We sell science kits online to parents and schools. We want a wooden walking T-rex kit: a child builds it, then drives it on two legs from a wired two-button handset.

1. Volume is 20,000 kits a year. Landed cost is at most €6 with cells, for a €20 selling price.
2. It walks forward on one button and back on the other, at 20 mm/s or more, for 1 m of smooth table without falling. It stops when the button is let go.
3. Built, it is no more than 300 mm long, 130 mm wide and 200 mm high.
4. The handset suits an eight-year-old's hand: at most 100 x 40 x 35 mm, buttons included.
5. It runs at 3 V from AA cells. No way of pressing the buttons may short them. The cells are reached only with a tool, and the lid's fastener must not come loose from the lid. EN 71-1 and EN IEC 62115 apply.
6. A ten-year-old builds it in an afternoon with one small screwdriver, without glue or soldering. Most of our kit returns come from mixed-up small pieces and from mistakes that can't be undone, so wrong steps should show at once and come apart again.
7. Children will pick it up by the head, the tail or the lead. Nothing may pull off.
8. It goes by post. The contents weigh at most 170 g with cells, to leave room for packaging in the 250 g band. They fit a carton of 200 x 150 x 50 mm inside and survive a 0.8 m drop in it.

**Design reasoning**

**What the brief comes down to**

The walker may weigh about 80 g, or 0.08 x 9.81 = 0.78 N. Three cases size it: standing on one foot, a leg jammed while the motor pushes, and a child holding it by the tail.

**Decisions**

1. **One motor for both legs.** Two motors could steer, but they double the dearest bought part, and the brief asks only for forward and back. One stock TT gearmotor with a shaft out of both sides drives both legs, half a turn apart.

2. **A leg in one piece.** A multi-bar leg needs several links and pins a side, which means more small pieces to mix up. Here an eccentric carries the hip round a 6.2 mm radius, and a slot in the leg's upper bar slides on a fixed post 61 mm away. The leg rocks by asin(6.2 / 61) = 5.8 degrees each way. The sole, 78 mm below the hip, runs round a loop about 25 mm long and 12 mm high.

3. **A slow gearbox.** The motor runs about 4300 rpm at 3 V. Through 1:48 the crank turns at 90 rpm, a step every 0.33 s. Through 1:120 it turns at 36 rpm, a step every 0.83 s, which gives the rocking of one step time to die. I take 1:120. Two 25 mm sweeps a turn at 0.6 turns a second give 30 mm/s at best; I count on 28.

4. **Torque.** Lifting the walker takes 0.78 N x 6.2 mm = 4.8 N mm. Hip friction at 0.4 adds 0.4 x 0.78 x 9.75 = 3 N mm. The motor's lasting torque is put at 22 N mm and its stall torque at 90, both estimates.

5. **Feet that reach past the middle.** Each foot has two cross plates, 54 mm apart and 60 mm wide. The inner wing is 23 mm long, measured from the leg's outer face, which lies 18.15 mm from the centre plane. The foot so reaches 4.85 mm beyond the middle, and the body can stand on either foot alone. The wings of both feet share that strip; one passes over the other, because the hips are then about 11 mm apart in height. The outer wings make the walker 110 mm wide.

6. **Plywood, 2.5 mm, for all 32 wooden pieces.** Moulding the 17 shapes would need tools that a €6 kit can't carry; laser cutting needs none. The shaft settles the thickness. It ends 18.4 mm from the centre plane, and the side plates' inner faces lie at 9.5 mm. Two 2.5 mm discs on the shaft's end leave 1.4 mm to the plate. In 3 mm ply the discs would start at 12.4 mm and the plate would end at 12.5 mm, so they would rub.

7. **Wood bearings.** The leg's 20 mm hole runs dry on a 19.5 mm disc. With the leg jammed square to the crank at stall, the hip sees 90 / 6.2 = 14.5 N. Near dead centre only friction limits the force, at 0.4 to 90 / (0.4 x 9.75) = 23 N. Over 19.5 x 2.25 mm of contact that is 0.53 MPa, and plywood bears more than 10. Bushes would add cost and pieces for nothing. Pads on the side plate and a cap on the shaft's end leave the leg 0.5 mm of side play.

8. **A post from the same sheet.** A steel axle would be one more bought part. Two slotted strips slide together into a cross, trapped between the side plates. A spacer ring, the leg, the forearm and a pressed-on retaining ring follow on each end.

9. **Joints that a screwdriver undoes.** A split tab fills a slot. A screw runs down the split, bites in both cheeks, and its head bridges the slot. All 16 screws that build the walker are the same, 2.3 x 7 mm. A push up or down on the tail's tip, as large as the walker's weight, loads the tail's joint with 0.78 N x 116 mm = 90 N mm. The root bears on its bulkhead up to 9.5 mm from the screw, so the screw is pulled with about 9.5 N.

10. **Cells side by side.** End to end, two AA cells alone measure 101 mm, over the handset's limit. Side by side they give a handset of 81 x 32 mm, 27.5 mm high over the buttons. It is moulded in ABS, since button guides, contact slots and a latch are hard to cut from sheet. At 20,000 a year four moulds are reasonable: shell, two covers, and one button in two colours.

11. **Wiring that can't short.** Each button works a changeover switch that feeds one motor wire. At rest both wires lie on minus, which brakes the motor. One button lifts its wire to plus; both together lift both, and nothing flows. A 0.75 A resettable fuse is to guard the supply; the board has a place for it, but it isn't in the model yet.

12. **A lead that takes a tug.** The lead is hitched through a hole in the top rail before it reaches the motor's tags. In the handset a rib leaves it 0.65 mm of room for cores 0.9 mm thick.

**Making**

- Wooden pieces: laser cut from one thickness and left bare. Their marks are strokes cut through in the same pass, 43 in a kit with its spare discs, which add about 0.24 m of cut. Engraved marks would show on one face only. The pilots in discs and legs are drilled. Pieces are packed out of their sheets: they weigh about 45 g, and if they fill 60 % of the sheet, the scrap would add 30 g and break the 170 g limit.
- Handset: injection-moulded ABS, 1.3 mm walls, 1 degree of draft outside.
- Switch board: 1.6 mm FR4 with copper on one side.
- Bought: gearmotor, microswitches, fuse, contact set with springs, screws, cells, two-core lead.

**Assembly and service**

1. The factory builds the handset and solders the lead, so the child solders nothing.
2. Hitch the lead through the top rail. Stand both rails in the right side plate.
3. Lay the gearmotor between them, its peg in the plate's hole. The left plate has no such hole, so a swapped plate shows at once.
4. Twist the cores through the motor's tags and try the buttons. If green runs backward, swap the cores.
5. Screw head and tail to their bulkheads, all strokes at the top, and these to the right plate. Stand the post in its hole and close the box with the left plate and two screws.
6. Press in the pads and slide on the spacer rings.
7. Lay each leg on its full-size picture in the instructions, then lift it with the same face up. Push in two foot plates from above, their short wings through the leg, and screw them from below. Screw the forearm on top, its screw left about 1 mm slack. Hang it on the post and press on the retaining ring.
8. Line up the strokes of each cap and its two discs, screw them together, push them through the leg onto the shaft, left opposite to right, and drive the last screw.

For new cells, back out one screw, which stays in the battery cover, and pull the cover off its latch.

**Check against the brief**

1. Cost: not costed; parts, cutting, moulds, labour and freight must be added up against the €6 before release. The stock gearmotor, the untooled wood and the walker's single screw size serve it. Volume: suits laser cutting and four moulds.
2. Speed: about 28 mm/s, an estimate; speed and the 1 m walk are to be tested. Both directions and stopping on release: met by the wiring.
3. Size: met. It is 248 mm long in mid-stride and about 260 mm at its flattest pitch, 110 mm wide and about 180 mm high.
4. Handset: met, 81 x 32 x 27.5 mm.
5. 3 V, no short, tool-only access: met. Captive screw: missed as modelled. Its thread can't drop through the cover's 1.7 mm hole, but it can be turned out while it is pulled. So it needs a retaining ring on its waist, and room for that in the boss. Both standards: to be tested.
6. No glue or soldering, one screwdriver: met. Building time: to be tested. Wrong steps that show at once: missed in part. A swapped side plate shows, and so do legs set in step with each other, as their inner wings clash. Pieces that meet carry the same number of strokes: one at the neck, two at the tail, three at the top rail, four at the belly rail. The strokes of a hip cap and its discs must line up, because a cap turned end for end would still screw on, but end 4 mm short of the far edge of the leg's hole. The other seven shapes hold only in their own places. But foot plates fit a leg from either face, and two legs built for the same side show only when the second is hung, with its long wings inward. The full-size pictures prevent that only if the child uses them, so each leg must also get a mark engraved on its outer face, which makes a left and a right one. Coming apart again: met for the screwed joints; pads, retaining rings and discs are pressed on and grip less each time. So the kit has a bag of spares, apart from the pieces to build: four pads, four discs and two post halves, which carry the barbs that wear, about 4 g.
7. Picking up: to be tested at the head, the tail and the lead.
8. Mass: to be weighed, with the instructions. The estimate is 150 g and 4 g of spares, only 16 g under the limit. Carton: the longest piece, the leg, is about 145 mm from corner to corner and the gearmotor 37 mm across its shaft; packing and drop are to be tested.

Weak spots that stay open until the tests and the stalled motor's heat have passed:

- On one foot the margin inward is only 4.85 mm, and side play lets a leg lean about 1 degree.
- The stalled motor draws about 0.5 A, below the fuse's rating, so only letting go protects a jammed motor. A smaller resettable fuse wouldn't surely trip: behind the motor's 3 / 0.5 = 6 ohms it gets at most 3 x 3 / (4 x 6) = 0.38 W, and such fuses need about 0.4 W to stay tripped. The stall's 3 x 0.5 = 1.5 W warms the 16 g motor, at about 0.45 J/g K, by some 12.5 degrees in the first minute; its heat with a leg jammed and a button held down is to be measured before release.
- The disc has 1.45 mm of wood beside the shaft's corner.
- The hip cap sits off the disc's centre. It overlaps the leg's hole by 5 mm on the far side but falls 0.6 mm short of its edge by the shaft.
- Screws in plywood edges stand only so many rebuilds; how many is to be tested.
- The tail's tabs lie only 2.5 mm deep in the bulkhead, so a push on its tip from the side strains the joint far more than one from above. Across the ply the root bears only 1.25 mm from the screw, which is then pulled with up to 0.78 x 94 / 1.25 = 59 N. Unless the cheeks are shown to hold that, the root needs a wider footing.

The model below leaves out the spares, which are added at packing. I won't release it before the jammed motor's heat has passed.

design.py (build123d, millimetres) builds the pieces and their assembly, and ends with product, the parts list, where each made piece names the folder of its shop programs. Its other words: bodies: what moves as one, the first standing still; joins: how the copies of a body hold; joints: a tree, each at 0 in the pose drawn; holds_by: the pair that keeps a setting, or hand, or load; flexible: thin and springy; stops: copies that meet at the end of a range; loops: pins that close a linkage; followers: pushed along until they touch; cables: drawn only; order: each copy with the way it comes from, and how far; show: about six seconds of the product at work; along: threaded on before the wire is fixed; pushed: stays until it is moved on; yearly: how many are made in a year; spec: the ratings, loads, sizes and flows of such a product; turn: leaves its place by turning; drives: what moves each axis; balances: it walks, flies, swims or balances. Part 1 of 2:

FILE: design.py
"""Plywood walking T-rex with a wired two-button handset."""
import math

from build123d import *


# ---- Plywood and its joints
PLY = 2.5
TAB_W, TAB_PLAY = 8, 0.25
SLOT_W = PLY + TAB_PLAY
CRUSH_H, CRUSH_R = 0.15, 0.8  # the barbs on a tab that is pressed in
LEAD_IN = 0.3  # on the corners of tabs
SPLIT_TAB_L = PLY - 0.2  # short, so that the screw's head bears on the plate
SLIT_W, SLIT_R = 1.6, 0.5  # the screw bites in both cheeks
SCREW_D, SCREW_L = 2.3, 7
SCREW_END_D, SCREW_END_L = 1.4, 0.5  # a flat end, so that the thread runs almost to the tip
SLIT_L = SCREW_L + 0.3  # ends 0.5 beyond the screw
CLEAR_D = 2.6
PILOT_D = 1.4
STROKE_W, STROKE_L, STROKE_PITCH = 0.6, 2.2, 1.4  # the marks, cut through so that they show on both faces

# ---- Body. Its x runs from the motor's shaft toward the tail, its y toward the back.
GAP = 19  # between the side plates
PLATE_OUT = GAP / 2 + PLY
POST_X = -61
RAIL_Y = 12.6
TOP_TABS = [(-54.3, 12), (-19.2, 10), (18.4, TAB_W)]  # middle, width
BELLY_TABS = [(-48.4, TAB_W), (-18, TAB_W), (5.2, TAB_W)]
BELLY_FRONT = -59.5
LEAD_HOLE_X, LEAD_HOLE_D = -53.5, 5.5
WINDOW_X, WINDOW_L, WINDOW_H = -38.8, 28.4, 13  # clears the motor's strap and tags
SHAFT_HOLE_D, PEG_HOLE_D = 7, 4.2  # for the TT gearmotor
PAD_FROM_SHAFT = 18.3  # the pads stand 1.1 clear of the circle that the discs sweep
CROSS_PAD_AT, BELLY_PAD_AT = (-PAD_FROM_SHAFT, 0), (-7.5, -PAD_FROM_SHAFT)
PAD_L, PAD_R = 28, 1
NECK_AT, NECK_H = (-71.3, -1.5), 22
TAIL_AT, TAIL_H, TAIL_TILT = (26.1, 7), 25, 10
NOTCH_DEPTH = 3  # in the bulkheads, for the outer tabs of head and tail
NECK_STROKES, TAIL_STROKES, TOP_STROKES, BELLY_STROKES = 1, 2, 3, 4  # the same on all pieces that meet there
RAIL_MARK_AT, BULKHEAD_MARK_AT = (-33, 6), (6, 5.5)
ROOT_MARK = 8  # on head and tail, this far out from the root's middle and as far up
PLATE_MARKS = [((-69.5, 6.5), NECK_STROKES), ((26.5, 15), TAIL_STROKES),
               ((RAIL_MARK_AT[0], RAIL_Y), TOP_STROKES), ((RAIL_MARK_AT[0], -RAIL_Y), BELLY_STROKES)]

# An outline is a first point and then its runs: one point ends a line, two make an arc, more a smooth curve.
SIDE_OUTLINE = [
    (-71.7, 9.7), [(-62.5, 16.2), (-52, 19)], [(-15, 22), (19.7, 20.3)], [(39.3, 8), (21.3, -7.9)],
    [(16.6, -15), (9, -18.8)], [(0, -20.4), (-10, -22.6), (-19, -23), (-24, -22.3)],
    [(-31, -19.3), (-40, -17.9), (-48, -18.8), (-54, -20.3), (-57.5, -20.3)], [(-70, -13.4)], [(-72.3, -13.2)],
    [(-77.6, -1.5), (-71.7, 9.7)]]

# ---- Head and tail, each from the middle of its root
HEAD_ROOT = (-12.8, 12.2)
HEAD_TEETH = [(-59.5, -2.3), (-57, -3.6), (-56.8, -0.7), (-54.8, -2.1), (-54.8, 1.3), (-52.4, 0.3), (-52.7, 3.2),
              (-50.4, 2), (-50.5, 5.1), (-48.2, 4.2), (-48.2, 7.5), (-46.2, 6.5), (-46.2, 9.8), (-44.5, 9)]
HEAD_OUTLINE = [
    (0, HEAD_ROOT[1]), [(-14.5, 28.2), (-33, 32.7)], [(-38.5, 34.5), (-43.2, 30.5)], [(-45.4, 29.3), (-46.8, 27.4)],
    [(-52.2, 26.2), (-54.5, 20.9)], [(-59, 17), (-61, 14.3), (-61.6, 10.7)],
    [(-64.8, 5.8), (-67, 1.2), (-66, -3.2), (-61, -5.3)], *[[tooth] for tooth in HEAD_TEETH],
    [(-44.5, 12.7), (-42.7, 14.3), (-40.2, 12.8), (-38.2, 10.4)], [(-40.2, 7.3), (-41, 3.9)], [(-43, -1.5), (-43, -7.5)],
    [(-44.4, -11.7), (-46.9, -15.3)], [(-44, -17.7), (-41, -15.7)], [(-37.2, -7.1), (-31.7, 2), (-26.8, 7.8)],
    [(-25.4, 8.3), (-24, 7.5)], [(-21.2, 3.5), (-17, 0.8)], [(-14.7, -3), (-10.9, -4.9)], [(-8.5, -8), (-4.7, -9.1)],
    [(-2.8, -11.6), (0, HEAD_ROOT[0])], [(0, HEAD_ROOT[1])]]
EYE_AT, EYE_D = (-49, 20.7), 4.3
NOSTRIL_AT, NOSTRIL_L, NOSTRIL_W, NOSTRIL_SLANT = (-60.8, 5.2), 3.4, 1.8, 48
TAIL_ROOT = (-15, 12.5)
TAIL_OUTLINE = [
    (0, TAIL_ROOT[1]), [(1.9, 12.1), (3.8, 12.2)], [(67.3, 32.9)], [(76.2, 37.6), (84.9, 46.7), (90.4, 57.5), (92.3, 68.3)],
    [(93.1, 69.1), (94, 68.3)], [(95.6, 60.1), (94.6, 49.6), (89.5, 38.3), (80.9, 29.7)], [(6, -13.1)],
    [(3.1, -14.4), (0, TAIL_ROOT[0])], [(0, TAIL_ROOT[1])]]

# ---- Shoulder post and its rings
POST_MIDDLE_W = 12
POST_ROOT_W = 10  # through the side plate, up to the step that backs the spacer ring
POST_SHANK_W = (9.2, 8.8)  # tapers from that step outward
POST_TIP_W = 7
SPACER_D = 16
RETAINER_D = 11.8

# ---- Crank
THROW = 6.2  # from the shaft to the disc's centre
DISC_D, SHAFT_PLAY = 19.5, 0.1  # two barbs in the shaft hole take up this play and grip
CAP_D, CAP_SCREWS = 24.4, 9  # the cap's centre is this far from the shaft
CAP_MARK = 4.2  # from the cap's centre, away from the shaft; the discs' strokes lie under the cap's
CRANK_ANGLE = 36  # the left eccentric, below the body's forward line

# ---- Leg, from the hip's centre with its sole level
HIP_D = DISC_D + 0.5
BAR_ANGLE = 38.5
GUIDE_FROM, GUIDE_TO, GUIDE_W, GUIDE_CROWN = 47.5, 71.6, 10.1, 1.5  # the slot, along the bar
LUG_ALONG, LUG_UP, LUG_R = 61.3, 15.2, 5
TOE_X, HEEL_X = -45.2, 8.8
SOLE_Y = -78
LEG_FOOT_Y = -77.4


def on_bar(along, up):
    """A point of the leg, measured from the hip along its slotted bar."""
    a = math.radians(BAR_ANGLE)
    return (up * math.sin(a) - along * math.cos(a), up * math.cos(a) + along * math.sin(a))


LEG_OUTLINE = [
    on_bar(12.3, 8.7), [(4, 13.1), (12, 8.8), (17.3, 2), (19, -4.5), (17.2, -11.3)], [(0.5, -18.3), (-17, -20.5)],
    [(-13.6, -26.5), (-12.5, -36.5)], [(-10.5, -41.3), (-7, -45.2)], [(-6.3, -50), (-8.6, -56), (-13.5, -59.4)],
    [(-14.9, -61.7), (-13.3, -63.8)], [(-4.5, -64.7), (4.7, -66.5)], [(4.7, -58.8)], [(HEEL_X, -56.3), (12.9, -58.8)],
    [(12.9, -75.4)], [(12.3, -76.8), (10.9, LEG_FOOT_Y)], [(7.4, -76.6)], [(-16, -72.1), (-41.5, LEG_FOOT_Y)],
    [(-47, LEG_FOOT_Y)], [(-51.2, -76.4), (-55, -73.8)], [(-56.8, -74.8)], [(-55.6, -70.2), (-51, -68.4)],
    [(-51.6, -65.7)], [(-51.2, -63.4)], [(-52.5, -60.6), (-55, -59.5)], [(-55.9, -58.3), (-55.3, -56.8)],
    [(-52, -55.3), (-48.5, -56.7), (TOE_X, -59), (-41.5, -57.3), (-38.5, -54.8), (-35.5, -54.2)],
    [(-29.5, -56.4), (-24, -54.2), (-21.7, -48.5), (-23.5, -42.8)], [(-38, -24.5)],
    [(-42, -21.3), (-44.4, -16.5), (-43.3, -11.5), (-41, -8.8)], [(-39, -8.6), (-37, -7.5)], [(-25.1, 5.6)],
    [(-24.7, 6.9), on_bar(25, -9.4)], [on_bar(73.8, -9.4)], [on_bar(78.5, -1), on_bar(74.8, 8.1)], [on_bar(69.3, 8.4)],
    [on_bar(67.2, 9.3), on_bar(LUG_ALONG + LUG_R, 11.4)], [on_bar(LUG_ALONG + LUG_R, LUG_UP)],
    [on_bar(LUG_ALONG, LUG_UP + LUG_R), on_bar(LUG_ALONG - LUG_R, LUG_UP)], [on_bar(LUG_ALONG - LUG_R, 12.4)],
    [on_bar(55.1, 9.6), on_bar(52.3, 8.4)], [on_bar(12.3, 8.7)]]

# ---- Foot plate, from the sole under the leg's outer face; +x is outward
LONG_WING, SHORT_WING = 37, 23
UPRIGHT_W = 7.5
WING_ROOT_H = 7  # passes through the notch in the leg
FOOT_TAB_H, FOOT_TAB_W = 14, 6.4
SOLE_NOTCH_X, SOLE_NOTCH_H = 3.5, 3.7
FOOT_OUTLINE = [
    (-SHORT_WING, 0), [(LONG_WING, 0)], [(35.5, 1.6), (33.3, 2.4)], [(11.1, 5.6)], [(8.5, 6.9), (UPRIGHT_W, 9.6)], [(UPRIGHT_W, 17.5)],
    [(4, 19.6), (0, 19.8)], [(0, WING_ROOT_H)], [(-PLY, WING_ROOT_H)], [(-7.5, 4.3), (-12.5, 3), (-18, 2.5), (-SHORT_WING, 0)]]

# ---- Forearm, from the middle of its post hole
ARM_PIVOT, ARM_LUG_R = 15.9, 4.7
ARM_HOLE_D = 11.2  # loose, because the post's distance from the pivot changes
ARM_PLAY = 3.4  # degrees each way that this allows
ARM_SWING = (-26, 28)  # degrees from square to the leg's bar
ARM_OUTLINE = [
    (-ARM_LUG_R, 9.7), [(-ARM_LUG_R, ARM_PIVOT)], [(0, ARM_PIVOT + ARM_LUG_R), (ARM_LUG_R, ARM_PIVOT)], [(ARM_LUG_R, 9.7)],
    [(8.9, 5.8), (10.6, 0), (9.3, -5.8), (7.2, -11), (6.8, -18), (6.9, -25.1)], [(7.7, -26.6), (7.3, -27.9)],
    [(2.6, -30.2), (-2.9, -31.1), (-8.9, -30.2), (-14, -27.7)], [(-18.5, -27.1), (-23.4, -29.6), (-27.4, -34.3), (-29.1, -39.1)],
    [(-27, -42)], [(-29.3, -44.6)], [(-29, -47.4), (-27.9, -49.8)], [(-28.6, -50.7), (-29.6, -50.3)],
    [(-32.2, -43.2), (-32.7, -35.6)], [(-28.8, -28.1), (-23.7, -21.2)], [(-16.5, -22.1), (-10, -21.1), (-5.1, -20.1), (-1.3, -20.2)],
    [(-2.1, -15.7), (-4.5, -11.6), (-8.6, -6.7), (-10.6, 0), (-8.9, 5.8), (-ARM_LUG_R, 9.7)]]

# ---- TT gearmotor, from its shaft; the motor lies at -x
GEARBOX_W, GEARBOX_T = 22.5, 18.8
GEARBOX_REAR, GEARBOX_FRONT, COLLAR_END, CAN_END, END_CAP_END = 11.3, -25.7, -36.7, -46.5, -51.7
COLLAR_T = 17
CAN_D, CAN_T, BEARING_D, BEARING_H = 20.2, 15.1, 6.2, 1.2  # 130-size motor
SHAFT_D, SHAFT_FLAT, SHAFT_HALF_L, SHAFT_END_HOLE = 5.4, 3.6, 18.4, 1.9
MOTOR_HOLES_X, MOTOR_HOLES_Y, MOTOR_HOLE_D = -20.5, 17.5, 3
CASE_SCREWS_X, GEARBOX_R = -23.8, 5
GEARBOX_SCREW_D, GEARBOX_SCREW_L, GEARBOX_SEAT = 1.6, 14, 1.6  # the two screws that join its halves, and how deep their heads lie
GEARBOX_SEAM, LABEL_X, LABEL = 0.2, -21.3, (5.5, 11, 0.2)
MOTOR_LUG_X, MOTOR_LUG_HOLE_D, MOTOR_LUG = 14.3, 2.4, (7.4, 5, 2.6)
GEAR_D, GEAR_T = 13, 2
PEG_X, PEG_D, PEG_H = -11, 4, 2
HOOK_X, HOOK_L, HOOK_W, HOOK_H = -30.5, 3, 5, 2
STRAP_T, STRAP_W = 0.8, 10
TAG_X, TAG_Y, TAG_T, TAG_EYE_Y = -48, 5.8, 0.3, 0.7

# ---- The layers at each side, outward from the centre plane. The hip cap lies on the shaft's end, and the leg runs under it.
LEG_PLAY = 0.25  # on each face
LEG_IN = SHAFT_HALF_L - LEG_PLAY - PLY
PAD_H = LEG_IN - LEG_PLAY - PLATE_OUT
SPACER_IN = PLATE_OUT + PAD_H - PLY  # the spacer ring's face is level with the pads
ARM_GAP = 1  # the pivot screw is left this slack
ARM_IN = LEG_IN + PLY + ARM_GAP
PIVOT_PLAY = 0.1
RETAINER_IN = ARM_IN + PLY + 0.3
POST_HALF_L = RETAINER_IN + PLY

# ---- Handset, from the floor under the middle of its button end
HANDSET_AT, HANDSET_TURN = (-46, -97.4), -4.1
HANDSET_L, HANDSET_W, HANDSET_R = 81, 32, 5.5
GRIP_H, HEAD_H, STEP_X = 17.5, 21.5, 21
TOP_R, BOTTOM_R, STEP_R = 3.5, 3, 4
SEAM_H = 6.5
COVER_SEAM_X, COVER_SEAM_W = 17.2, 0.4
COVER_PLAY = 0.2
SCALLOP_R, SCALLOP_DEPTH = 7, 1.3
WALL, DRAFT, RIB_DRAFT, ROOT_R = 1.3, 1, 0.5, 0.35
BUTTON_X, BUTTON_Y, BUTTON_D, BUTTON_TOP, BUTTON_R = 9.8, 6.5, 5.7, 27.5, 1.2
BUTTON_HOLE_D, COLLAR_D, GUIDE_L = 5.9, 8, 3.5  # the collar that guides a button
FLANGE_D, FLANGE_T = 7.4, 0.9
BUTTON_PLAY = 0.2  # between flange and collar, so that a button never holds its switch down
BUTTON_BORE_D, PUSH_RIB_T = 3.7, 1.2
STOP_SPAN, STOP_GAP, STOP_H = 4.6, 2.6, 0.4  # a button's two feet, which land on the switch's case beside the plunger
COLLAR_Z = HEAD_H - GUIDE_L
BUTTON_Z = COLLAR_Z - BUTTON_PLAY - FLANGE_T - STOP_H
LEAD_NOTCH_W, LEAD_NOTCH_H = 2.1, 1.1  # for the flat lead
CLAMP_X, CLAMP_T, CLAMP_W, CLAMP_GAP = 2.9, 1, 7, 0.65  # the rib that squeezes the lead against the board
CASE_SCREW_D, CASE_PILOT_D, CASE_CLEAR_D, CASE_HEAD_BORE = 2, 1.6, 2.2, 4.1
BOSS_D, BOSS_Z, CUP_D = 4.1, 5, 6.1  # both bosses come down to the covers' cups
FRONT_SCREW_X, REAR_SCREW_X, CASE_SCREW_L = 6.3, 73.8, 12
SEAT_Z = BOSS_Z - WALL  # where their heads bear
WAIST_D, WAIST_L = 1.4, 6.2  # the battery cover's screw is captive: its waist slides in a hole that its thread can't pass
CAPTIVE_HOLE_D, THREAD_ROOM_D, THREAD_ROOM_Z = 1.7, 2.3, 10.2  # that hole, and the room in the boss into which the thread backs out
RIB_XS, RIB_T, RIB_IN = (6, 11.5), 1.1, 12.2  # the board lies between these ribs
TONGUE_T, TONGUE_W, TONGUE_TOP, TONGUE_LAND = 0.9, 4.4, 14, 0.4  # the battery cover's latch
BARB_CATCH, BARB_RAMP = 0.3, 35  # how far the barb reaches over the sill, and the slope by which it lets go
LATCH_WINDOW = (5.2, 10.2, 13.8)  # its width, foot and top on the outside
SILL_Z, SILL_LAND = 12, 1  # the window's foot rises inward to this sill
RIM_T, RAMP_RUN = 1, 0.8  # from the rim to the sill the wall leans in, along the barb's swing about the hook
SILL_X = HANDSET_L - SCALLOP_DEPTH - RIM_T - RAMP_RUN
TONGUE_X = SILL_X - COVER_PLAY
HOOK_TAB_W, HOOK_TAB_L, HOOK_TAB_T = 6, 2, 1.1
THUMB_X, THUMB_PITCH, THUMB_GROOVES, THUMB_W, THUMB_DEPTH = 33, 1.6, 4, 6, 0.3  # grip under the cover
THUMB_HEAD_L, THUMB_HEAD_W = 6, 8.5  # an arrowhead at each end of it

# ---- Cells and their stock contacts
CELL_D, CELL_L = 14.3, 50.3  # IEC LR6 (AA); the bay takes 14.5 x 50.5
PIP_D, PIP_H = 5.1, 1.2
CELL_Y, CELL_Z = 7.3, 8.7
BAY_WALL_T, BAY_FRONT, BAY_EDGE_Z = 1.2, 16.8, BOSS_Z
STRIP_T, CLIP_W, CLIP_H, CLIP_CORNER_R = 0.3, 10, 9, 0.8
CLIP_PLAY, CLIP_BARB = 0.1, 0.25  # round a contact in its slot, and the barbs that bite in the slot's sides
CHANNEL_T = 0.9  # the side and the lip of each channel that forms a slot
DIMPLE_D, DIMPLE_H = 4, 0.6
LUG_W, LUG_L, SOLDER_HOLE_D = 2.5, 3.2, 1  # the solder lug hangs free below the bay's wall
SOLDER_Z = BAY_EDGE_Z - LUG_L + LUG_W / 2
BARRIER_X, BARRIER_W = 14.2, 4  # the ribs on the switch cover between the lugs and the switches' pins
SPRING_WIRE, SPRING_D, SPRING_TIP_D, SPRING_FREE, SPRING_FITTED = 0.5, 7, 4, 7, 3
CELLS_FROM = BAY_FRONT + CLIP_PLAY + STRIP_T
CELLS_TO = CELLS_FROM + DIMPLE_H + CELL_L + SPRING_FITTED
BAY_REAR = CELLS_TO + STRIP_T + CLIP_PLAY

# ---- Switch board with two subminiature changeover switches
SWITCH_L, SWITCH_H, SWITCH_T = 12.8, 6.5, 5.8
SWITCH_HOLE_D, SWITCH_HOLE_PITCH, SWITCH_HOLE_H = 2, 6.5, 1.5
SWITCH_PINS, SWITCH_PIN_HOLE = (5.08, 0, -5.08), 1.4  # common, normally open, normally closed
SWITCH_PIN = (0.5, 3.5, 1.2)
PLUNGER_X, PLUNGER_D, PLUNGER_OUT = 1.5, 1.6, 0.9
TRAVEL = 0.7  # of a button: all that the switch allows, 0.3 past its change-over
BOARD_L, BOARD_W, BOARD_T, BOARD_R = 13.3, 28.6, 1.6, (4, 1)  # radii at the front and rear
BOARD_X = BUTTON_X - PLUNGER_X
BOARD_TOP = BUTTON_Z - TRAVEL - SWITCH_H
BOARD_Z = BOARD_TOP - BOARD_T
BOARD_HOLE_D, WIRE_HOLE_D = 4.4, 0.9  # the shell's front boss passes through the board and locates it
MOTOR_PADS, PLUS_PAD, MINUS_PAD = ((4.6, -1.5), (4.6, 1.5)), (-3.6, -10.2), (-3.6, 10.2)  # from the board's middle
FUSE_AT = (0.4, PLUS_PAD[1])  # a resettable fuse on its underside
CORE_D, WIRE_D = 0.9, 0.8

UP = (Align.CENTER, Align.CENTER, Align.MIN)


# ================================================================ Sketches shared by the plywood pieces
def shape(outline):
    """The face inside an outline of lines, arcs and smooth curves."""
    with BuildSketch() as sketch:
        with BuildLine():
            here = outline[0]
            for run in outline[1:]:
                {1: Line, 2: ThreePointArc}.get(len(run), Spline)(here, *run)
                here = run[-1]
        make_face()
    return sketch.sketch


def tab(width, length=PLY):
    """A tab that stands out along +x from the origin, with lead-in corners."""
    with BuildSketch() as sketch:
        Rectangle(length, width, align=(Align.MIN, Align.CENTER))
        chamfer(sketch.vertices().group_by(Axis.X)[-1], LEAD_IN)
    return sketch.sketch


def barbed_tab(width):
    """A tab as wide as its slot, with a barb on each edge that crushes as it is pressed in."""
    with BuildSketch() as sketch:
        add(tab(width))
        with Locations(*[(PLY / 2, side * (width / 2 + CRUSH_H - CRUSH_R)) for side in (-1, 1)]):
            Circle(CRUSH_R)
    return sketch.sketch


def slit():
    """The screw's slit in a split tab that stands out along +x from the origin."""
    with BuildSketch() as sketch:
        with Locations((SPLIT_TAB_L, 0)):
            Rectangle(SLIT_L, SLIT_W, align=(Align.MAX, Align.CENTER))
        fillet(sketch.vertices().group_by(Axis.X)[0], SLIT_R)
    return sketch.sketch


def marks(strokes):
    """A row of strokes that a piece shares with the piece that it meets."""
    with BuildSketch() as sketch:
        with GridLocations(STROKE_PITCH, 1, strokes, 1):
            Rectangle(STROKE_W, STROKE_L)
    return sketch.sketch


def cross(span):
    """The hole for the shoulder post."""
    with BuildSketch() as sketch:
        Rectangle(span, SLOT_W)
        Rectangle(SLOT_W, span)
    return sketch.sketch


# ================================================================ Body
def side_plate(peg_hole):
    with BuildPart() as plate:
        with BuildSketch():
            add(shape(SIDE_OUTLINE))
            Circle(SHAFT_HOLE_D / 2, mode=Mode.SUBTRACT)
            if peg_hole:
                with Locations((PEG_X, 0)):
                    Circle(PEG_HOLE_D / 2, mode=Mode.SUBTRACT)
            with Locations((WINDOW_X, 0)):
                Rectangle(WINDOW_L, WINDOW_H, mode=Mode.SUBTRACT)
            with Locations((POST_X, 0)):
                add(cross(POST_ROOT_W + TAB_PLAY), mode=Mode.SUBTRACT)
            for tabs, y in ((TOP_TABS, RAIL_Y), (BELLY_TABS, -RAIL_Y)):
                for x, width in tabs:
                    with Locations((x, y)):
                        Rectangle(width + TAB_PLAY, SLOT_W, mode=Mode.SUBTRACT)
            with Locations(Location(NECK_AT), Location(TAIL_AT, TAIL_TILT)):
                Rectangle(SLOT_W, TAB_W + TAB_PLAY, mode=Mode.SUBTRACT)
            for at, strokes in PLATE_MARKS:
                with Locations(at):
                    add(marks(strokes), mode=Mode.SUBTRACT)
            with Locations(Location(CROSS_PAD_AT), Location(BELLY_PAD_AT, 90)):
                Rectangle(SLOT_W, TAB_W, mode=Mode.SUBTRACT)
        extrude(amount=PLY / 2, both=True)
    return plate.part


def make_left_side_plate():
    return side_plate(peg_hole=False)


def make_right_side_plate():
    return side_plate(peg_hole=True)


def rail(tabs, front, strokes, lead_hole):
    with BuildPart() as part:
        with BuildSketch():
            with Locations((front, 0)):
                Rectangle(tabs[-1][0] + tabs[-1][1] / 2 - front, GAP, align=(Align.MIN, Align.CENTER))
            for x, width in tabs:
                with Locations(Location((x, GAP / 2), 90), Location((x, -GAP / 2), -90)):
                    add(tab(width))
            with Locations(RAIL_MARK_AT):
                add(marks(strokes), mode=Mode.SUBTRACT)
            if lead_hole:
                with Locations((LEAD_HOLE_X, 0)):
                    Circle(LEAD_HOLE_D / 2, mode=Mode.SUBTRACT)
        extrude(amount=PLY / 2, both=True)
    return part.part


def make_top_rail():
    return rail(TOP_TABS, TOP_TABS[0][0] - TOP_TABS[0][1] / 2, TOP_STROKES, lead_hole=True)


def make_belly_rail():
    return rail(BELLY_TABS, BELLY_FRONT, BELLY_STROKES, lead_hole=False)


def bulkhead(height, strokes):
    with BuildPart() as part:
        with BuildSketch():
            Rectangle(height, GAP)
            with PolarLocations(GAP / 2, 2, start_angle=90):
                add(tab(TAB_W, SPLIT_TAB_L))
                add(slit(), mode=Mode.SUBTRACT)
            Rectangle(TAB_W + TAB_PLAY, SLOT_W, mode=Mode.SUBTRACT)
            with Locations(Location(BULKHEAD_MARK_AT, 90)):
                add(marks(strokes), mode=Mode.SUBTRACT)
            with PolarLocations(height / 2, 2):
                Rectangle(2 * NOTCH_DEPTH, SLOT_W, mode=Mode.SUBTRACT)
        extrude(amount=PLY / 2, both=True)
    return part.part


def make_neck_bulkhead():
    return bulkhead(NECK_H, NECK_STROKES)


def make_tail_bulkhead():
    return bulkhead(TAIL_H, TAIL_STROKES)


def outer_tabs(root, height):
    """Middle and width of the two tabs of a root that lie in its bulkhead's notches."""
    inner = height / 2 - NOTCH_DEPTH + TAB_PLAY
    return [((end + math.copysign(inner, end)) / 2, abs(end) - inner) for end in root]


def make_head():
    with BuildPart() as head:
        with BuildSketch():
            add(shape(HEAD_OUTLINE))
            for y, width in outer_tabs(HEAD_ROOT, NECK_H):
                with Locations((0, y)):
                    add(tab(width))
            add(tab(TAB_W, SPLIT_TAB_L))
            add(slit(), mode=Mode.SUBTRACT)
            with Locations((-ROOT_MARK, ROOT_MARK)):
                add(marks(NECK_STROKES), mode=Mode.SUBTRACT)
            with Locations(EYE_AT):
                Circle(EYE_D / 2, mode=Mode.SUBTRACT)
            with Locations(NOSTRIL_AT):
                SlotOverall(NOSTRIL_L, NOSTRIL_W, rotation=NOSTRIL_SLANT, mode=Mode.SUBTRACT)
        extrude(amount=PLY / 2, both=True)
    return head.part


def make_tail():
    with BuildPart() as tail:
        with BuildSketch():
            add(shape(TAIL_OUTLINE))
            with Locations((ROOT_MARK, ROOT_MARK)):
                add(marks(TAIL_STROKES), mode=Mode.SUBTRACT)
            for y, width in outer_tabs(TAIL_ROOT, TAIL_H):
                with Locations(Location((0, y), 180)):
                    add(tab(width))
            with Locations(Location((0, 0), 180)):
                add(tab(TAB_W, SPLIT_TAB_L))
                add(slit(), mode=Mode.SUBTRACT)
        extrude(amount=PLY / 2, both=True)
    return tail.part


def make_post_half():
    with BuildPart() as post:
        with BuildSketch():
            Rectangle(GAP, POST_MIDDLE_W)
            Rectangle(2 * SPACER_IN, POST_ROOT_W)
            root, end = (width / 2 for width in POST_SHANK_W)
            with PolarLocations(0, 2):
                Polygon((SPACER_IN, -root), (RETAINER_IN, -end), (RETAINER_IN, end), (SPACER_IN, root), align=None)
            with PolarLocations(RETAINER_IN, 2):
                add(barbed_tab(POST_TIP_W))
            Rectangle(POST_HALF_L, SLOT_W, align=(Align.MIN, Align.CENTER), mode=Mode.SUBTRACT)  # halving slot
        extrude(amount=PLY / 2, both=True)
    return post.part


def ring(diameter, span):
    with BuildPart() as part:
        with BuildSketch():
            Circle(diameter / 2)
            add(cross(span), mode=Mode.SUBTRACT)
        extrude(amount=PLY / 2, both=True)
    return part.part


def make_spacer_ring():
    return ring(SPACER_D, POST_SHANK_W[0])


def make_retaining_ring():
    return ring(RETAINER_D, POST_TIP_W)


def make_pad():
    with BuildPart() as pad:
        with BuildSketch() as sketch:
            Rectangle(PAD_L, PAD_H, align=(Align.CENTER, Align.MIN))
            fillet(sketch.vertices().group_by(Axis.Y)[-1], PAD_R)  # the leg rides up on these corners
            with Locations(Location((0, 0), -90)):
                add(barbed_tab(TAB_W))
        extrude(amount=PLY / 2, both=True)
    return pad.part


# ================================================================ Crank, legs and arms
def shaft_section(play=0):
    """The TT gearmotor's double-flat shaft."""
    with BuildSketch() as sketch:
        Circle((SHAFT_D + play) / 2)
        Rectangle(SHAFT_FLAT + play, 2 * SHAFT_D, mode=Mode.INTERSECT)
    return sketch.sketch


def make_eccentric_disc():
    with BuildPart() as disc:
        with BuildSketch():
            Circle(DISC_D / 2)
            with Locations((THROW, 0)):
                add(shaft_section(SHAFT_PLAY), mode=Mode.SUBTRACT)
                with PolarLocations(SHAFT_D / 2 - CRUSH_H + CRUSH_R, 2, start_angle=90):
                    Circle(CRUSH_R)  # barbs
            with Locations((THROW - CAP_SCREWS - CAP_MARK, 0)):
                add(marks(1), mode=Mode.SUBTRACT)
            with Locations((THROW - CAP_SCREWS, 0)):
                Circle(PILOT_D / 2, mode=Mode.SUBTRACT)
        extrude(amount=PLY / 2, both=True)
    return disc.part


def make_hip_cap():
    with BuildPart() as cap:
        with BuildSketch():
            Circle(CAP_D / 2)
            with Locations((-CAP_MARK, 0)):
                add(marks(1), mode=Mode.SUBTRACT)
            with Locations((0, 0), (CAP_SCREWS, 0)):
                Circle(CLEAR_D / 2, mode=Mode.SUBTRACT)
        extrude(amount=PLY / 2, both=True)
    return cap.part


def make_leg():
    half = GUIDE_W / 2
    guide = [on_bar(GUIDE_FROM, half), [on_bar(GUIDE_TO, half)], [on_bar(GUIDE_TO + GUIDE_CROWN, 0), on_bar(GUIDE_TO, -half)],
             [on_bar(GUIDE_FROM, -half)], [on_bar(GUIDE_FROM - GUIDE_CROWN, 0), on_bar(GUIDE_FROM, half)]]
    with BuildPart() as leg:
        with BuildSketch():
            add(shape(LEG_OUTLINE))
            Circle(HIP_D / 2, mode=Mode.SUBTRACT)
            add(shape(guide), mode=Mode.SUBTRACT)
            with Locations(on_bar(LUG_ALONG, LUG_UP)):
                Circle(PILOT_D / 2, mode=Mode.SUBTRACT)
            with Locations((TOE_X, SOLE_Y), (HEEL_X, SOLE_Y)):
                Rectangle(SLOT_W, WING_ROOT_H + TAB_PLAY / 2, align=(Align.CENTER, Align.MIN), mode=Mode.SUBTRACT)
                with Locations((0, FOOT_TAB_H)):
                    Rectangle(SLOT_W, FOOT_TAB_W, mode=Mode.SUBTRACT)  # backs both cheeks, so that the screw can't spread them
        extrude(amount=PLY / 2, both=True)
    return leg.part


def make_foot_plate():
    with BuildPart() as foot:
        with BuildSketch():
            add(shape(FOOT_OUTLINE))
            with Locations(Location((0, FOOT_TAB_H), 180)):
                add(tab(FOOT_TAB_W, SPLIT_TAB_L))
                add(slit(), mode=Mode.SUBTRACT)
            with Locations((SOLE_NOTCH_X, 0)):
                Rectangle(SLOT_W, 2 * SOLE_NOTCH_H, mode=Mode.SUBTRACT)
        extrude(amount=PLY / 2, both=True)
    return foot.part


def make_forearm():
    with BuildPart() as arm:
        with BuildSketch():
            add(shape(ARM_OUTLINE))
            Circle(ARM_HOLE_D / 2, mode=Mode.SUBTRACT)
            with Locations((0, ARM_PIVOT)):
                Circle(CLEAR_D / 2, mode=Mode.SUBTRACT)
        extrude(amount=PLY / 2, both=True)
    return arm.part


# ================================================================ Handset
def scallop(inset, way):
    """The finger scallop in the rear end, which deepens away from the seam."""
    with BuildPart() as part:
        with BuildSketch(Plane.XY.offset(SEAM_H)):
            with Locations((HANDSET_L + SCALLOP_R - SCALLOP_DEPTH, 0)):
                Circle(SCALLOP_R + inset)
        extrude(amount=way * HEAD_H, taper=-DRAFT)
    return part.part


def seam_outline(inset):
    with BuildSketch(Plane.XY.offset(SEAM_H)) as sketch:
        with Locations((HANDSET_L / 2, 0)):
            RectangleRounded(HANDSET_L - 2 * inset, HANDSET_W - 2 * inset, HANDSET_R - inset)
    return sketch.sketch


def shell_form(inset):
    """The handset above its seam, inset all round."""
    crest, drop = STEP_X - inset * math.tan(math.radians(22.5)), HEAD_H - GRIP_H
    with BuildPart() as form:
        extrude(seam_outline(inset), amount=HEAD_H - inset - SEAM_H, taper=DRAFT)
        with BuildSketch(Plane.XZ) as step:
            Polygon((0, 0), (HANDSET_L, 0), (HANDSET_L, GRIP_H - inset), (crest + drop, GRIP_H - inset),
                    (crest, HEAD_H - inset), (0, HEAD_H - inset), align=None)
            fillet(step.vertices().sort_by_distance((crest, HEAD_H - inset, 0))[0], STEP_R - inset)
            fillet(step.vertices().sort_by_distance((crest + drop, GRIP_H - inset, 0))[0], STEP_R / 2 + inset)
        extrude(amount=HANDSET_W, both=True, mode=Mode.INTERSECT)
        crown = [e for e in form.edges() if e.bounding_box().min.Z > GRIP_H - inset - 0.1]
        across = [e for e in crown if e.bounding_box().size.Y > HANDSET_W / 2 and HANDSET_R < e.center().X < HANDSET_L / 2]
        fillet([e for e in crown if e not in across], TOP_R - inset)
        add(scallop(inset, 1), mode=Mode.SUBTRACT)
    return form.part


def tray_form(inset):
    """The handset below its seam, inset all round."""
    with BuildPart() as form:
        extrude(seam_outline(inset), amount=inset - SEAM_H, taper=DRAFT)
        fillet(form.edges().group_by(Axis.Z)[0], BOTTOM_R - inset)
        add(scallop(inset, -1), mode=Mode.SUBTRACT)
    return form.part


def rib_feet(z, inner, outer):
    """Where the board's four ribs cross the height z."""
    with BuildSketch(Plane.XY.offset(z)) as sketch:
        with Locations(*[(x, side * (inner + outer) / 2) for x in RIB_XS for side in (-1, 1)]):
            Rectangle(RIB_T, outer - inner)
    return sketch.sketch


def roots(part, hollow):
    """The edges where ribs and bosses stand on the flat floor or roof of a hollow."""
    flats = [face for face in hollow.faces().filter_by(Plane.XY) if abs(face.center().Z - SEAM_H) > WALL]
    return [edge for flat in flats for edge in part.edges().filter_by_position(Axis.Z, flat.center().Z - 0.01, flat.center().Z + 0.01)
            if flat.is_inside(edge @ 0.5) and flat.outer_wire().distance_to(edge @ 0.5) > ROOT_R]


def contact_channels(width):
    """Two L-shaped channels on a bay wall at x = 0, and the slot between them, which takes a contact of this width."""
    gap, span = STRIP_T + 2 * CLIP_PLAY, width + 2 * CLIP_PLAY
    with BuildPart() as channels:
        with BuildSketch(Plane.XY.offset(BAY_EDGE_Z)):
            with GridLocations(1, span, 1, 2):
                Rectangle(gap + CHANNEL_T, 2 * CHANNEL_T, align=(Align.MIN, Align.CENTER))
        extrude(amount=HEAD_H, taper=-RIB_DRAFT)
    with BuildPart() as slot:
        with BuildSketch(Plane.XY.offset(BAY_EDGE_Z)):
            Rectangle(gap, span, align=(Align.MIN, Align.CENTER))
        extrude(amount=CLIP_H, taper=RIB_DRAFT)
    return channels.part - slot.part


def latch_window(reach):
    """The window for the battery cover's barb, from inside the shell to this far beyond its end."""
    width, foot, top = LATCH_WINDOW
    with BuildPart() as window:
        with BuildSketch(Plane.XZ):
            Polygon((TONGUE_X, SILL_Z), (SILL_X + SILL_LAND, SILL_Z), (HANDSET_L - SCALLOP_DEPTH, foot), (HANDSET_L + reach, foot),
                    (HANDSET_L + reach, top), (TONGUE_X, top), align=None)
        extrude(amount=width / 2, both=True)
    return window.part


def latch_ramp():
    """The stretch of the rear wall that leads the barb from the rim up to the sill."""
    lean = (GRIP_H - SILL_Z) * math.tan(math.radians(DRAFT))
    with BuildPart() as ramp:
        with BuildSketch(Plane.XZ):
            Polygon((SILL_X + RAMP_RUN, SEAM_H), (HANDSET_L, SEAM_H), (HANDSET_L, GRIP_H), (SILL_X - lean, GRIP_H), (SILL_X, SILL_Z), align=None)
        extrude(amount=LATCH_WINDOW[0] / 2, both=True)
    return ramp.part


def make_handset_shell():
    terminal_channels, link_channels = contact_channels(CLIP_W), contact_channels(CLIP_W + 2 * CELL_Y)
    with BuildPart() as ribs:
        for x in (BAY_FRONT - BAY_WALL_T / 2, BAY_REAR + BAY_WALL_T / 2):  # the end walls of the cell bay
            with BuildSketch(Plane.XY.offset(BAY_EDGE_Z)):
                with Locations((x, 0)):
                    Rectangle(BAY_WALL_T, HANDSET_W)
            extrude(amount=HEAD_H, taper=-RIB_DRAFT)
        with BuildSketch(Plane.XY.offset(BOSS_Z)):
            with Locations((FRONT_SCREW_X, 0), (REAR_SCREW_X, 0)):
                Circle(BOSS_D / 2)
        extrude(amount=HEAD_H, taper=-RIB_DRAFT)
        with BuildSketch(Plane.XY.offset(COLLAR_Z)):  # collars that guide the buttons
            with Locations((BUTTON_X, -BUTTON_Y), (BUTTON_X, BUTTON_Y)):
                Circle(COLLAR_D / 2)
        extrude(amount=HEAD_H, taper=-DRAFT)
        extrude(rib_feet(BOARD_TOP, RIB_IN, HANDSET_W / 2), amount=HEAD_H, taper=-RIB_DRAFT)
    with BuildPart() as channels:
        with Locations((BAY_FRONT, -CELL_Y), (BAY_FRONT, CELL_Y)):
            add(terminal_channels)
        with Locations(Location((BAY_REAR, 0), 180)):
            add(link_channels)
    hollow = shell_form(WALL)
    with BuildPart() as shell:
        add(shell_form(0) - hollow)
        add(ribs.part & shell_form(WALL / 2))
        fillet(roots(shell, hollow), ROOT_R)
        add(ribs.part & tray_form(WALL + COVER_PLAY))  # below the seam the bay's walls locate the covers
        add(channels.part & shell_form(WALL / 2))
        add(channels.part & tray_form(WALL + COVER_PLAY))
        for x, roof in ((FRONT_SCREW_X, HEAD_H), (REAR_SCREW_X, GRIP_H)):  # stepped holes for the screws
            for d, top in ((CASE_PILOT_D, roof - WALL), (THREAD_ROOM_D, THREAD_ROOM_Z)):
                with BuildSketch(Plane.XY.offset(BOSS_Z)):
                    with Locations((x, 0)):
                        Circle(d / 2)
                extrude(amount=top - BOSS_Z, taper=RIB_DRAFT, mode=Mode.SUBTRACT)
        with Locations((BUTTON_X, -BUTTON_Y, COLLAR_Z), (BUTTON_X, BUTTON_Y, COLLAR_Z)):
            Cylinder(BUTTON_HOLE_D / 2, HEAD_H, align=UP, mode=Mode.SUBTRACT)
        with Locations((0, 0, SEAM_H)):
            Box(3 * WALL, LEAD_NOTCH_W, LEAD_NOTCH_H, align=UP, mode=Mode.SUBTRACT)
        with Locations((SILL_X, 0, SEAM_H)):
            Box(2 * RAMP_RUN, LATCH_WINDOW[0], SILL_Z - SEAM_H, align=UP, mode=Mode.SUBTRACT)
        add(latch_ramp() & shell_form(WALL / 2))
        add(latch_window(WALL), mode=Mode.SUBTRACT)
    return shell.part


def screw_cup(x, hole):
    """The boss round a recessed screw head, and the bore that is cut from it."""
    with BuildPart() as cup:
        with BuildSketch(Plane.XY.offset(BOSS_Z)):
            with Locations((x, 0)):
                Circle(CUP_D / 2)
        extrude(amount=WALL / 2 - BOSS_Z, taper=-DRAFT)
    with BuildPart() as bore:
        with BuildSketch(Plane.XY.offset(SEAT_Z)):
            with Locations((x, 0)):
                Circle(CASE_HEAD_BORE / 2)
        extrude(amount=-SEAM_H, taper=-DRAFT)
        with Locations((x, 0, SEAT_Z)):
            Cylinder(hole / 2, HEAD_H, align=UP)
    return cup.part, bore.part


def cover_end(side):
    """The drafted plane at which a cover ends; the cover lies on that side of it along x."""
    return Plane((COVER_SEAM_X + side * COVER_SEAM_W / 2, 0, SEAM_H), z_dir=(side, 0, math.tan(math.radians(DRAFT))))


def make_switch_cover():
    cup, bore = screw_cup(FRONT_SCREW_X, CASE_CLEAR_D)
    inside = HANDSET_W / 2 - WALL
    with BuildPart() as cover:
        add(tray_form(0) - tray_form(WALL))
        split(bisect_by=cover_end(-1))
        add(cup)
        extrude(rib_feet(BOARD_Z, RIB_IN, inside - COVER_PLAY), amount=WALL / 2 - BOARD_Z, taper=-RIB_DRAFT)  # they clamp the board and locate the cover
        extrude(rib_feet(SEAM_H, inside - 1, inside + WALL / 2), amount=WALL - SEAM_H, taper=-RIB_DRAFT)
        with BuildSketch(Plane.XY.offset(BOARD_Z - CLAMP_GAP)):  # the lead's clamp
            with Locations((CLAMP_X, 0)):
                Rectangle(CLAMP_T, CLAMP_W)
        extrude(amount=WALL / 2 + CLAMP_GAP - BOARD_Z, taper=-RIB_DRAFT)
        with BuildSketch(Plane.XY.offset(BAY_EDGE_Z)):  # barriers in front of the solder lugs
            with Locations((BARRIER_X, -BUTTON_Y), (BARRIER_X, BUTTON_Y)):
                Rectangle(RIB_T, BARRIER_W)
        extrude(amount=WALL / 2 - BAY_EDGE_Z, taper=-RIB_DRAFT)
        add(bore, mode=Mode.SUBTRACT)
    return cover.part


def make_battery_cover():
    cup, bore = screw_cup(REAR_SCREW_X, CAPTIVE_HOLE_D)
    front, back = COVER_SEAM_X + COVER_SEAM_W / 2, TONGUE_X - TONGUE_T
    with BuildPart() as cover:
        add(tray_form(0) - tray_form(WALL))
        split(bisect_by=cover_end(1))
        add(cup)
        for x, z in ((REAR_SCREW_X, BOSS_Z), (back, SEAM_H)):  # the latch's root, tied to the cup
            with BuildSketch(Plane.XY.offset(z)):
                with Locations((x, 0)):
                    Rectangle(TONGUE_X + WALL - x, TONGUE_W, align=(Align.MIN, Align.CENTER))
            extrude(amount=WALL - z, taper=-RIB_DRAFT)
        with BuildSketch(Plane.XZ):  # the tongue and its barb, whose lead-in runs across the tongue's tip
            rise = 1 / math.tan(math.radians(BARB_RAMP))
            tip = back + (TONGUE_TOP - SEAM_H) * math.tan(math.radians(RIB_DRAFT))
            Polygon((back, SEAM_H), (TONGUE_X, SEAM_H), (TONGUE_X, SILL_Z - (SILL_X - TONGUE_X) * rise),
                    (SILL_X + BARB_CATCH, SILL_Z + BARB_CATCH * rise), (tip + TONGUE_LAND, TONGUE_TOP), (tip, TONGUE_TOP), align=None)
        extrude(amount=TONGUE_W / 2, both=True)
        fillet(cover.edges().sort_by_distance((TONGUE_X, 0, SEAM_H))[0], TONGUE_T / 2)
        with BuildSketch(Plane.XZ):  # the tab that hooks over the switch cover's floor; its root backs the latch
            low, high, root = WALL + 0.1, WALL + 0.1 + HOOK_TAB_T, front - COVER_SEAM_W + 0.05
            Polygon((front - HOOK_TAB_L, low + 0.2), (front - HOOK_TAB_L / 2, low), (root, low), (root, WALL / 2), (front + 2 * HOOK_TAB_L, WALL / 2),
                    (front + HOOK_TAB_L, high), (front - HOOK_TAB_L, high), align=None)
        extrude(amount=HOOK_TAB_W / 2, both=True)
        with BuildSketch():  # the thumb grip: a ribbed double arrow
            with Locations((THUMB_X, 0)):
                with GridLocations(THUMB_PITCH, 1, THUMB_GROOVES, 1):
                    Rectangle(THUMB_PITCH / 2, THUMB_W)
                with PolarLocations((THUMB_GROOVES / 2 + 0.25) * THUMB_PITCH, 2):
                    Polygon((0, -THUMB_HEAD_W / 2), (THUMB_HEAD_L, 0), (0, THUMB_HEAD_W / 2), align=None)
        extrude(amount=THUMB_DEPTH, mode=Mode.SUBTRACT)
        add(bore, mode=Mode.SUBTRACT)
    return cover.part


def make_button():
    """From the soles of its two feet, which land on the switch's case at full travel."""
    height = BUTTON_TOP - BUTTON_Z
    with BuildPart() as button:
        with Locations((0, 0, STOP_H)):
            Cylinder(FLANGE_D / 2, FLANGE_T, align=UP)
        with BuildSketch(Plane.XY.offset(STOP_H + FLANGE_T)):
            Circle(BUTTON_D / 2)
        extrude(amount=height - STOP_H - FLANGE_T, taper=RIB_DRAFT)
        fillet(button.edges().sort_by(Axis.Z)[-1], BUTTON_R)
        with BuildSketch(Plane.XY.offset(STOP_H)):  # cored out on both sides of the rib that pushes the plunger
            Circle(BUTTON_BORE_D / 2)
            Rectangle(PUSH_RIB_T, BUTTON_D, mode=Mode.SUBTRACT)
        extrude(amount=height - STOP_H - WALL, taper=RIB_DRAFT, mode=Mode.SUBTRACT)
        Box(PUSH_RIB_T, STOP_SPAN, STOP_H, align=UP)
        Box(PUSH_RIB_T, STOP_GAP, PLUNGER_OUT - TRAVEL, align=UP, mode=Mode.SUBTRACT)
    return button.part


def make_switch_board():
    with BuildPart() as board:
        with BuildSketch() as sketch:
            Rectangle(BOARD_L, BOARD_W)
            fillet(sketch.vertices().group_by(Axis.X)[0], BOARD_R[0])
            fillet(sketch.vertices().group_by(Axis.X)[-1], BOARD_R[1])
            with Locations((FRONT_SCREW_X - BOARD_X, 0)):
                Circle(BOARD_HOLE_D / 2, mode=Mode.SUBTRACT)
            with Locations(*[(x, y) for x in SWITCH_PINS for y in (-BUTTON_Y, BUTTON_Y)]):
                Circle(SWITCH_PIN_HOLE / 2, mode=Mode.SUBTRACT)
            with Locations(*MOTOR_PADS, PLUS_PAD, MINUS_PAD):
                Circle(WIRE_HOLE_D / 2, mode=Mode.SUBTRACT)
        extrude(amount=BOARD_T)
    return board.part


# ================================================================ Bought parts
def tapping_screw(d, length, end=None, waist=None):
    """Pan head with a cross recess; the head bears on z = 0. end and waist: diameter and length of a flat end and of a thin shank."""
    head_r, head_h = 0.95 * d, 0.83 * d
    end_d, end_l = end or (0.2 * d, 0.8 * d)
    shank = [(d / 2, (waist[0] - d) / 2 - waist[1]), (waist[0] / 2, -waist[1]), (waist[0] / 2, 0)] if waist else [(d / 2, 0)]
    with BuildPart() as screw:
        with BuildSketch(Plane.XZ):
            with BuildLine():
                Polyline((0.63 * d, head_h), (0, head_h), (0, -length), (end_d / 2, -length), (d / 2, end_l - length),
                         *shank, (head_r, 0), (head_r, 0.45 * d))
                TangentArc((head_r, 0.45 * d), (0.63 * d, head_h), tangent=(0, 1))
            make_face()
        revolve(axis=Axis.Z)
        for plane in (Plane.XZ, Plane.YZ):
            with BuildSketch(plane):
                Polygon((-0.55 * d, head_h), (-0.15 * d, 0.25 * d), (0.15 * d, 0.25 * d), (0.55 * d, head_h), align=None)
            extrude(amount=0.12 * d, both=True, mode=Mode.SUBTRACT)
    return screw.part


def make_screw():
    return tapping_screw(SCREW_D, SCREW_L, end=(SCREW_END_D, SCREW_END_L))


def make_switch_cover_screw():
    return tapping_screw(CASE_SCREW_D, CASE_SCREW_L)


def make_battery_cover_screw():
    return tapping_screw(CASE_SCREW_D, CASE_SCREW_L, waist=(WAIST_D, WAIST_L))


def make_gearbox_screw():
    return tapping_screw(GEARBOX_SCREW_D, GEARBOX_SCREW_L)


def contact_plate(width, dimple_y, lug):
    """A barbed contact plate, from the middle of its lower edge in the face toward the cells; they lie at +x."""
    with BuildPart() as plate:
        with BuildSketch(Plane.YZ):
            RectangleRounded(width, CLIP_H, CLIP_CORNER_R, align=(Align.CENTER, Align.MIN))
            with Locations(*[(side * (width / 2 + CLIP_BARB - CRUSH_R), CLIP_H / 3) for side in (-1, 1)]):
                Circle(CRUSH_R)
            if lug:
                SlotOverall(2 * LUG_L, LUG_W, rotation=90)
                with Locations((0, SOLDER_Z - BAY_EDGE_Z)):
                    Circle(SOLDER_HOLE_D / 2, mode=Mode.SUBTRACT)
        extrude(amount=-STRIP_T)
        for x, d, mode in ((0, DIMPLE_D, Mode.ADD), (-STRIP_T, DIMPLE_D - STRIP_T, Mode.SUBTRACT)):  # the dimple for a cell's plus
            with BuildSketch(Plane.YZ.offset(x)):
                with Locations((dimple_y, CELL_Z - BAY_EDGE_Z)):
                    Circle(d / 2)
            extrude(amount=DIMPLE_H, taper=45, mode=mode)
    return plate.part


def make_terminal_clip():
    return contact_plate(CLIP_W, 0, lug=True)


def make_link_clip():
    return contact_plate(CLIP_W + 2 * CELL_Y, -CELL_Y, lug=False)


def make_battery_spring():
    """The conical spring as fitted, from its wide end, which comes crimped to its plate."""
    with BuildPart() as spring:
        Cone(SPRING_D / 2, SPRING_TIP_D / 2, SPRING_FITTED, align=UP)
        Cone(SPRING_D / 2 - SPRING_WIRE, SPRING_TIP_D / 2 - SPRING_WIRE, SPRING_FITTED, align=UP, mode=Mode.SUBTRACT)
    return spring.part


def make_cell():
    with BuildPart() as cell:
        Cylinder(CELL_D / 2, CELL_L - PIP_H, align=UP)
        chamfer(cell.edges().filter_by(GeomType.CIRCLE), 0.4)
        Cylinder(PIP_D / 2, CELL_L, align=UP)  # plus
    return cell.part


def flatted(x, diameter, across):
    """The round section with two flats of the motor and its collar, at x."""
    with BuildSketch(Plane.YZ.offset(x)) as sketch:
        Circle(diameter / 2)
        Rectangle(diameter, across, mode=Mode.INTERSECT)
    return sketch.sketch

def make_gearbox():
    with BuildPart() as box:
        with BuildSketch() as sketch:
            with Locations((GEARBOX_FRONT, 0)):
                Rectangle(GEARBOX_REAR - GEARBOX_FRONT, GEARBOX_W, align=(Align.MIN, Align.CENTER))
            fillet(sketch.vertices().group_by(Axis.X)[-1], GEARBOX_R)
            with GridLocations(1, MOTOR_HOLES_Y, 1, 2):
                with Locations((MOTOR_HOLES_X, 0)):
                    Circle(MOTOR_HOLE_D / 2, mode=Mode.SUBTRACT)
                with Locations((CASE_SCREWS_X, 0)):
                    Circle(GEARBOX_SCREW_D / 2, mode=Mode.SUBTRACT)
        extrude(amount=GEARBOX_T / 2, both=True)
        with BuildSketch():
            with Locations((GEARBOX_FRONT, 0)):
                Rectangle(GEARBOX_REAR - GEARBOX_FRONT, GEARBOX_W, align=(Align.MIN, Align.CENTER))
            with Locations((GEARBOX_REAR - GEARBOX_SEAM, 0)):
                RectangleRounded(-2 * GEARBOX_FRONT, GEARBOX_W - 2 * GEARBOX_SEAM, GEARBOX_R - GEARBOX_SEAM,
                                 align=(Align.MAX, Align.CENTER), mode=Mode.SUBTRACT)
        extrude(amount=GEARBOX_SEAM / 2, both=True, mode=Mode.SUBTRACT)
        with Locations(*[(CASE_SCREWS_X, side * MOTOR_HOLES_Y / 2, -GEARBOX_T / 2) for side in (-1, 1)]):
            Cylinder(GEARBOX_SCREW_D, GEARBOX_SEAT, align=UP, mode=Mode.SUBTRACT)
        with BuildSketch(Plane.XY.offset(GEARBOX_T / 2)):
            with Locations((LABEL_X, 0)):
                RectangleRounded(*LABEL[:2], 1)
        extrude(amount=-LABEL[2], mode=Mode.SUBTRACT)
        extrude(flatted(COLLAR_END, GEARBOX_W - 0.3, COLLAR_T), amount=GEARBOX_FRONT - COLLAR_END)
        extrude(flatted(COLLAR_END, CAN_D, CAN_T), amount=GEARBOX_FRONT - COLLAR_END, mode=Mode.SUBTRACT)
        with BuildSketch():
            with Locations((MOTOR_LUG_X - 1, 0)):
                RectangleRounded(*MOTOR_LUG[:2], 1)
            with Locations((MOTOR_LUG_X, 0)):
                Circle(MOTOR_LUG_HOLE_D / 2, mode=Mode.SUBTRACT)
        extrude(amount=MOTOR_LUG[2] / 2, both=True)
        with Locations(*[(HOOK_X, 0, side * (COLLAR_T + HOOK_H) / 2) for side in (-1, 1)]):
            Box(HOOK_L, HOOK_W, HOOK_H)
        with Locations((PEG_X, 0, -(GEARBOX_T + PEG_H) / 2)):
            Cylinder(PEG_D / 2, PEG_H)
        Cylinder(SHAFT_D / 2 + 0.05, GEARBOX_T, mode=Mode.SUBTRACT)
        Cylinder(GEAR_D / 2 + 0.5, GEAR_T + 0.2, mode=Mode.SUBTRACT)  # room for the output gear
    return box.part


def make_motor_can():
    with BuildPart() as can:
        extrude(flatted(CAN_END, CAN_D, CAN_T), amount=GEARBOX_FRONT - CAN_END)
    return can.part


def make_motor_end_cap():
    with BuildPart() as cap:
        extrude(flatted(END_CAP_END, CAN_D, CAN_T), amount=CAN_END - END_CAP_END)
        fillet(cap.faces().sort_by(Axis.X)[0].edges(), 0.8)
        with BuildSketch(Plane.YZ.offset(END_CAP_END)):
            Circle(BEARING_D / 2)
        extrude(amount=-BEARING_H)
    return cap.part


def make_motor_tag():
    with BuildPart() as tag:
        with BuildSketch():
            RectangleRounded(2, 3.6, 0.6)
            with Locations((0, TAG_EYE_Y)):
                Circle(0.5, mode=Mode.SUBTRACT)
        extrude(amount=TAG_T)
    return tag.part


def make_motor_strap():
    with BuildPart() as strap:
        with BuildSketch(Plane.XZ) as sketch:
            with Locations((HOOK_X + HOOK_L, 0)):
                Rectangle(HOOK_X + HOOK_L - END_CAP_END + STRAP_T, COLLAR_T + 2 * STRAP_T, align=(Align.MAX, Align.CENTER))
                fillet(sketch.vertices().group_by(Axis.X)[0], 2 * STRAP_T)
                Rectangle(HOOK_X + HOOK_L - END_CAP_END, COLLAR_T, align=(Align.MAX, Align.CENTER), mode=Mode.SUBTRACT)
        extrude(amount=STRAP_W / 2, both=True)
        with Locations((HOOK_X, 0, 0)):
            Box(HOOK_L, HOOK_W + 0.2, 2 * COLLAR_T, mode=Mode.SUBTRACT)
        with Locations((TAG_X, STRAP_W / 2, 0), (TAG_X, -STRAP_W / 2, 0)):
            Box(5, 2, 2 * COLLAR_T, mode=Mode.SUBTRACT)  # waisted past the tags
        with BuildSketch(Plane.YZ.offset(END_CAP_END)):
            Circle(BEARING_D / 2 + 0.1)
        extrude(amount=-STRAP_T, mode=Mode.SUBTRACT)
    return strap.part


def make_output_shaft():
    with BuildPart() as shaft:
        extrude(shaft_section(), amount=SHAFT_HALF_L, both=True)
        chamfer(shaft.faces().filter_by(Axis.Z).edges(), LEAD_IN)
        Cylinder(SHAFT_D / 2, GEARBOX_T + 1)
        Cylinder(GEAR_D / 2, GEAR_T)  # output gear
        with Locations((0, 0, SHAFT_HALF_L), (0, 0, -SHAFT_HALF_L)):
            Cylinder(SHAFT_END_HOLE / 2, 2 * SCREW_L, mode=Mode.SUBTRACT)
    return shaft.part


def make_switch_case():
    """On its broad side, from between its mounting holes; the plunger points to +y."""
    top = SWITCH_H - SWITCH_HOLE_H
    with BuildPart() as case:
        with Locations((0, top - SWITCH_H / 2, SWITCH_T / 2)):
            Box(SWITCH_L, SWITCH_H, SWITCH_T)
        chamfer(case.edges().filter_by(Axis.Z), 0.4)
        with GridLocations(SWITCH_HOLE_PITCH, 1, 2, 1):
            Cylinder(SWITCH_HOLE_D / 2, SWITCH_T, align=UP, mode=Mode.SUBTRACT)
        with Locations(Location((-PLUNGER_X, top - 1, SWITCH_T / 2), (90, 0, 0))):
            Cylinder(PLUNGER_D / 2 + 0.05, 2.4, mode=Mode.SUBTRACT)  # the plunger's guide
        with BuildSketch(Plane.XY.offset(SWITCH_T - 1.2)):
            with Locations((0, top - SWITCH_H / 2)):
                Rectangle(SWITCH_L, SWITCH_H)
                Rectangle(SWITCH_L - 0.4, SWITCH_H - 0.4, mode=Mode.SUBTRACT)
        extrude(amount=0.15, mode=Mode.SUBTRACT)  # joint of case and cover
    return case.part


def make_switch_plunger():
    with BuildPart() as plunger:
        with Locations(Location((-PLUNGER_X, SWITCH_H - SWITCH_HOLE_H + PLUNGER_OUT, SWITCH_T / 2), (90, 0, 0))):
            Cylinder(PLUNGER_D / 2, 1.2 + PLUNGER_OUT, align=UP)
        fillet(plunger.edges().group_by(Axis.Y)[-1], PLUNGER_D / 5)
    return plunger.part


def make_switch_terminals():
    with BuildPart() as pins:
        with Locations(*[(x, -SWITCH_HOLE_H - SWITCH_PIN[1] / 2, SWITCH_T / 2) for x in SWITCH_PINS]):
            Box(*SWITCH_PIN)
    return pins.part


LEFT, RIGHT = 1, -1
SIDES = (LEFT, RIGHT)


def hip(side):
    return Vector(-side * THROW, 0).rotate(Axis.Z, CRANK_ANGLE)


def leg_angle(side):
    """The slotted bar points from the hip to the post."""
    return BAR_ANGLE + math.degrees(math.atan2(hip(side).Y, hip(side).X - POST_X))


def pivot(side):
    return hip(side) + Vector(on_bar(LUG_ALONG, LUG_UP)).rotate(Axis.Z, leg_angle(side))


def arm_angle(side):
    """The forearm points from its pivot to the post; the right one lies at the end of its play."""
    return math.degrees(math.atan2(POST_X - pivot(side).X, pivot(side).Y)) + (ARM_PLAY if side == RIGHT else 0)


PITCH = leg_angle(RIGHT)
SHAFT_HEIGHT = -SOLE_Y - hip(RIGHT).rotate(Axis.Z, -PITCH).Y
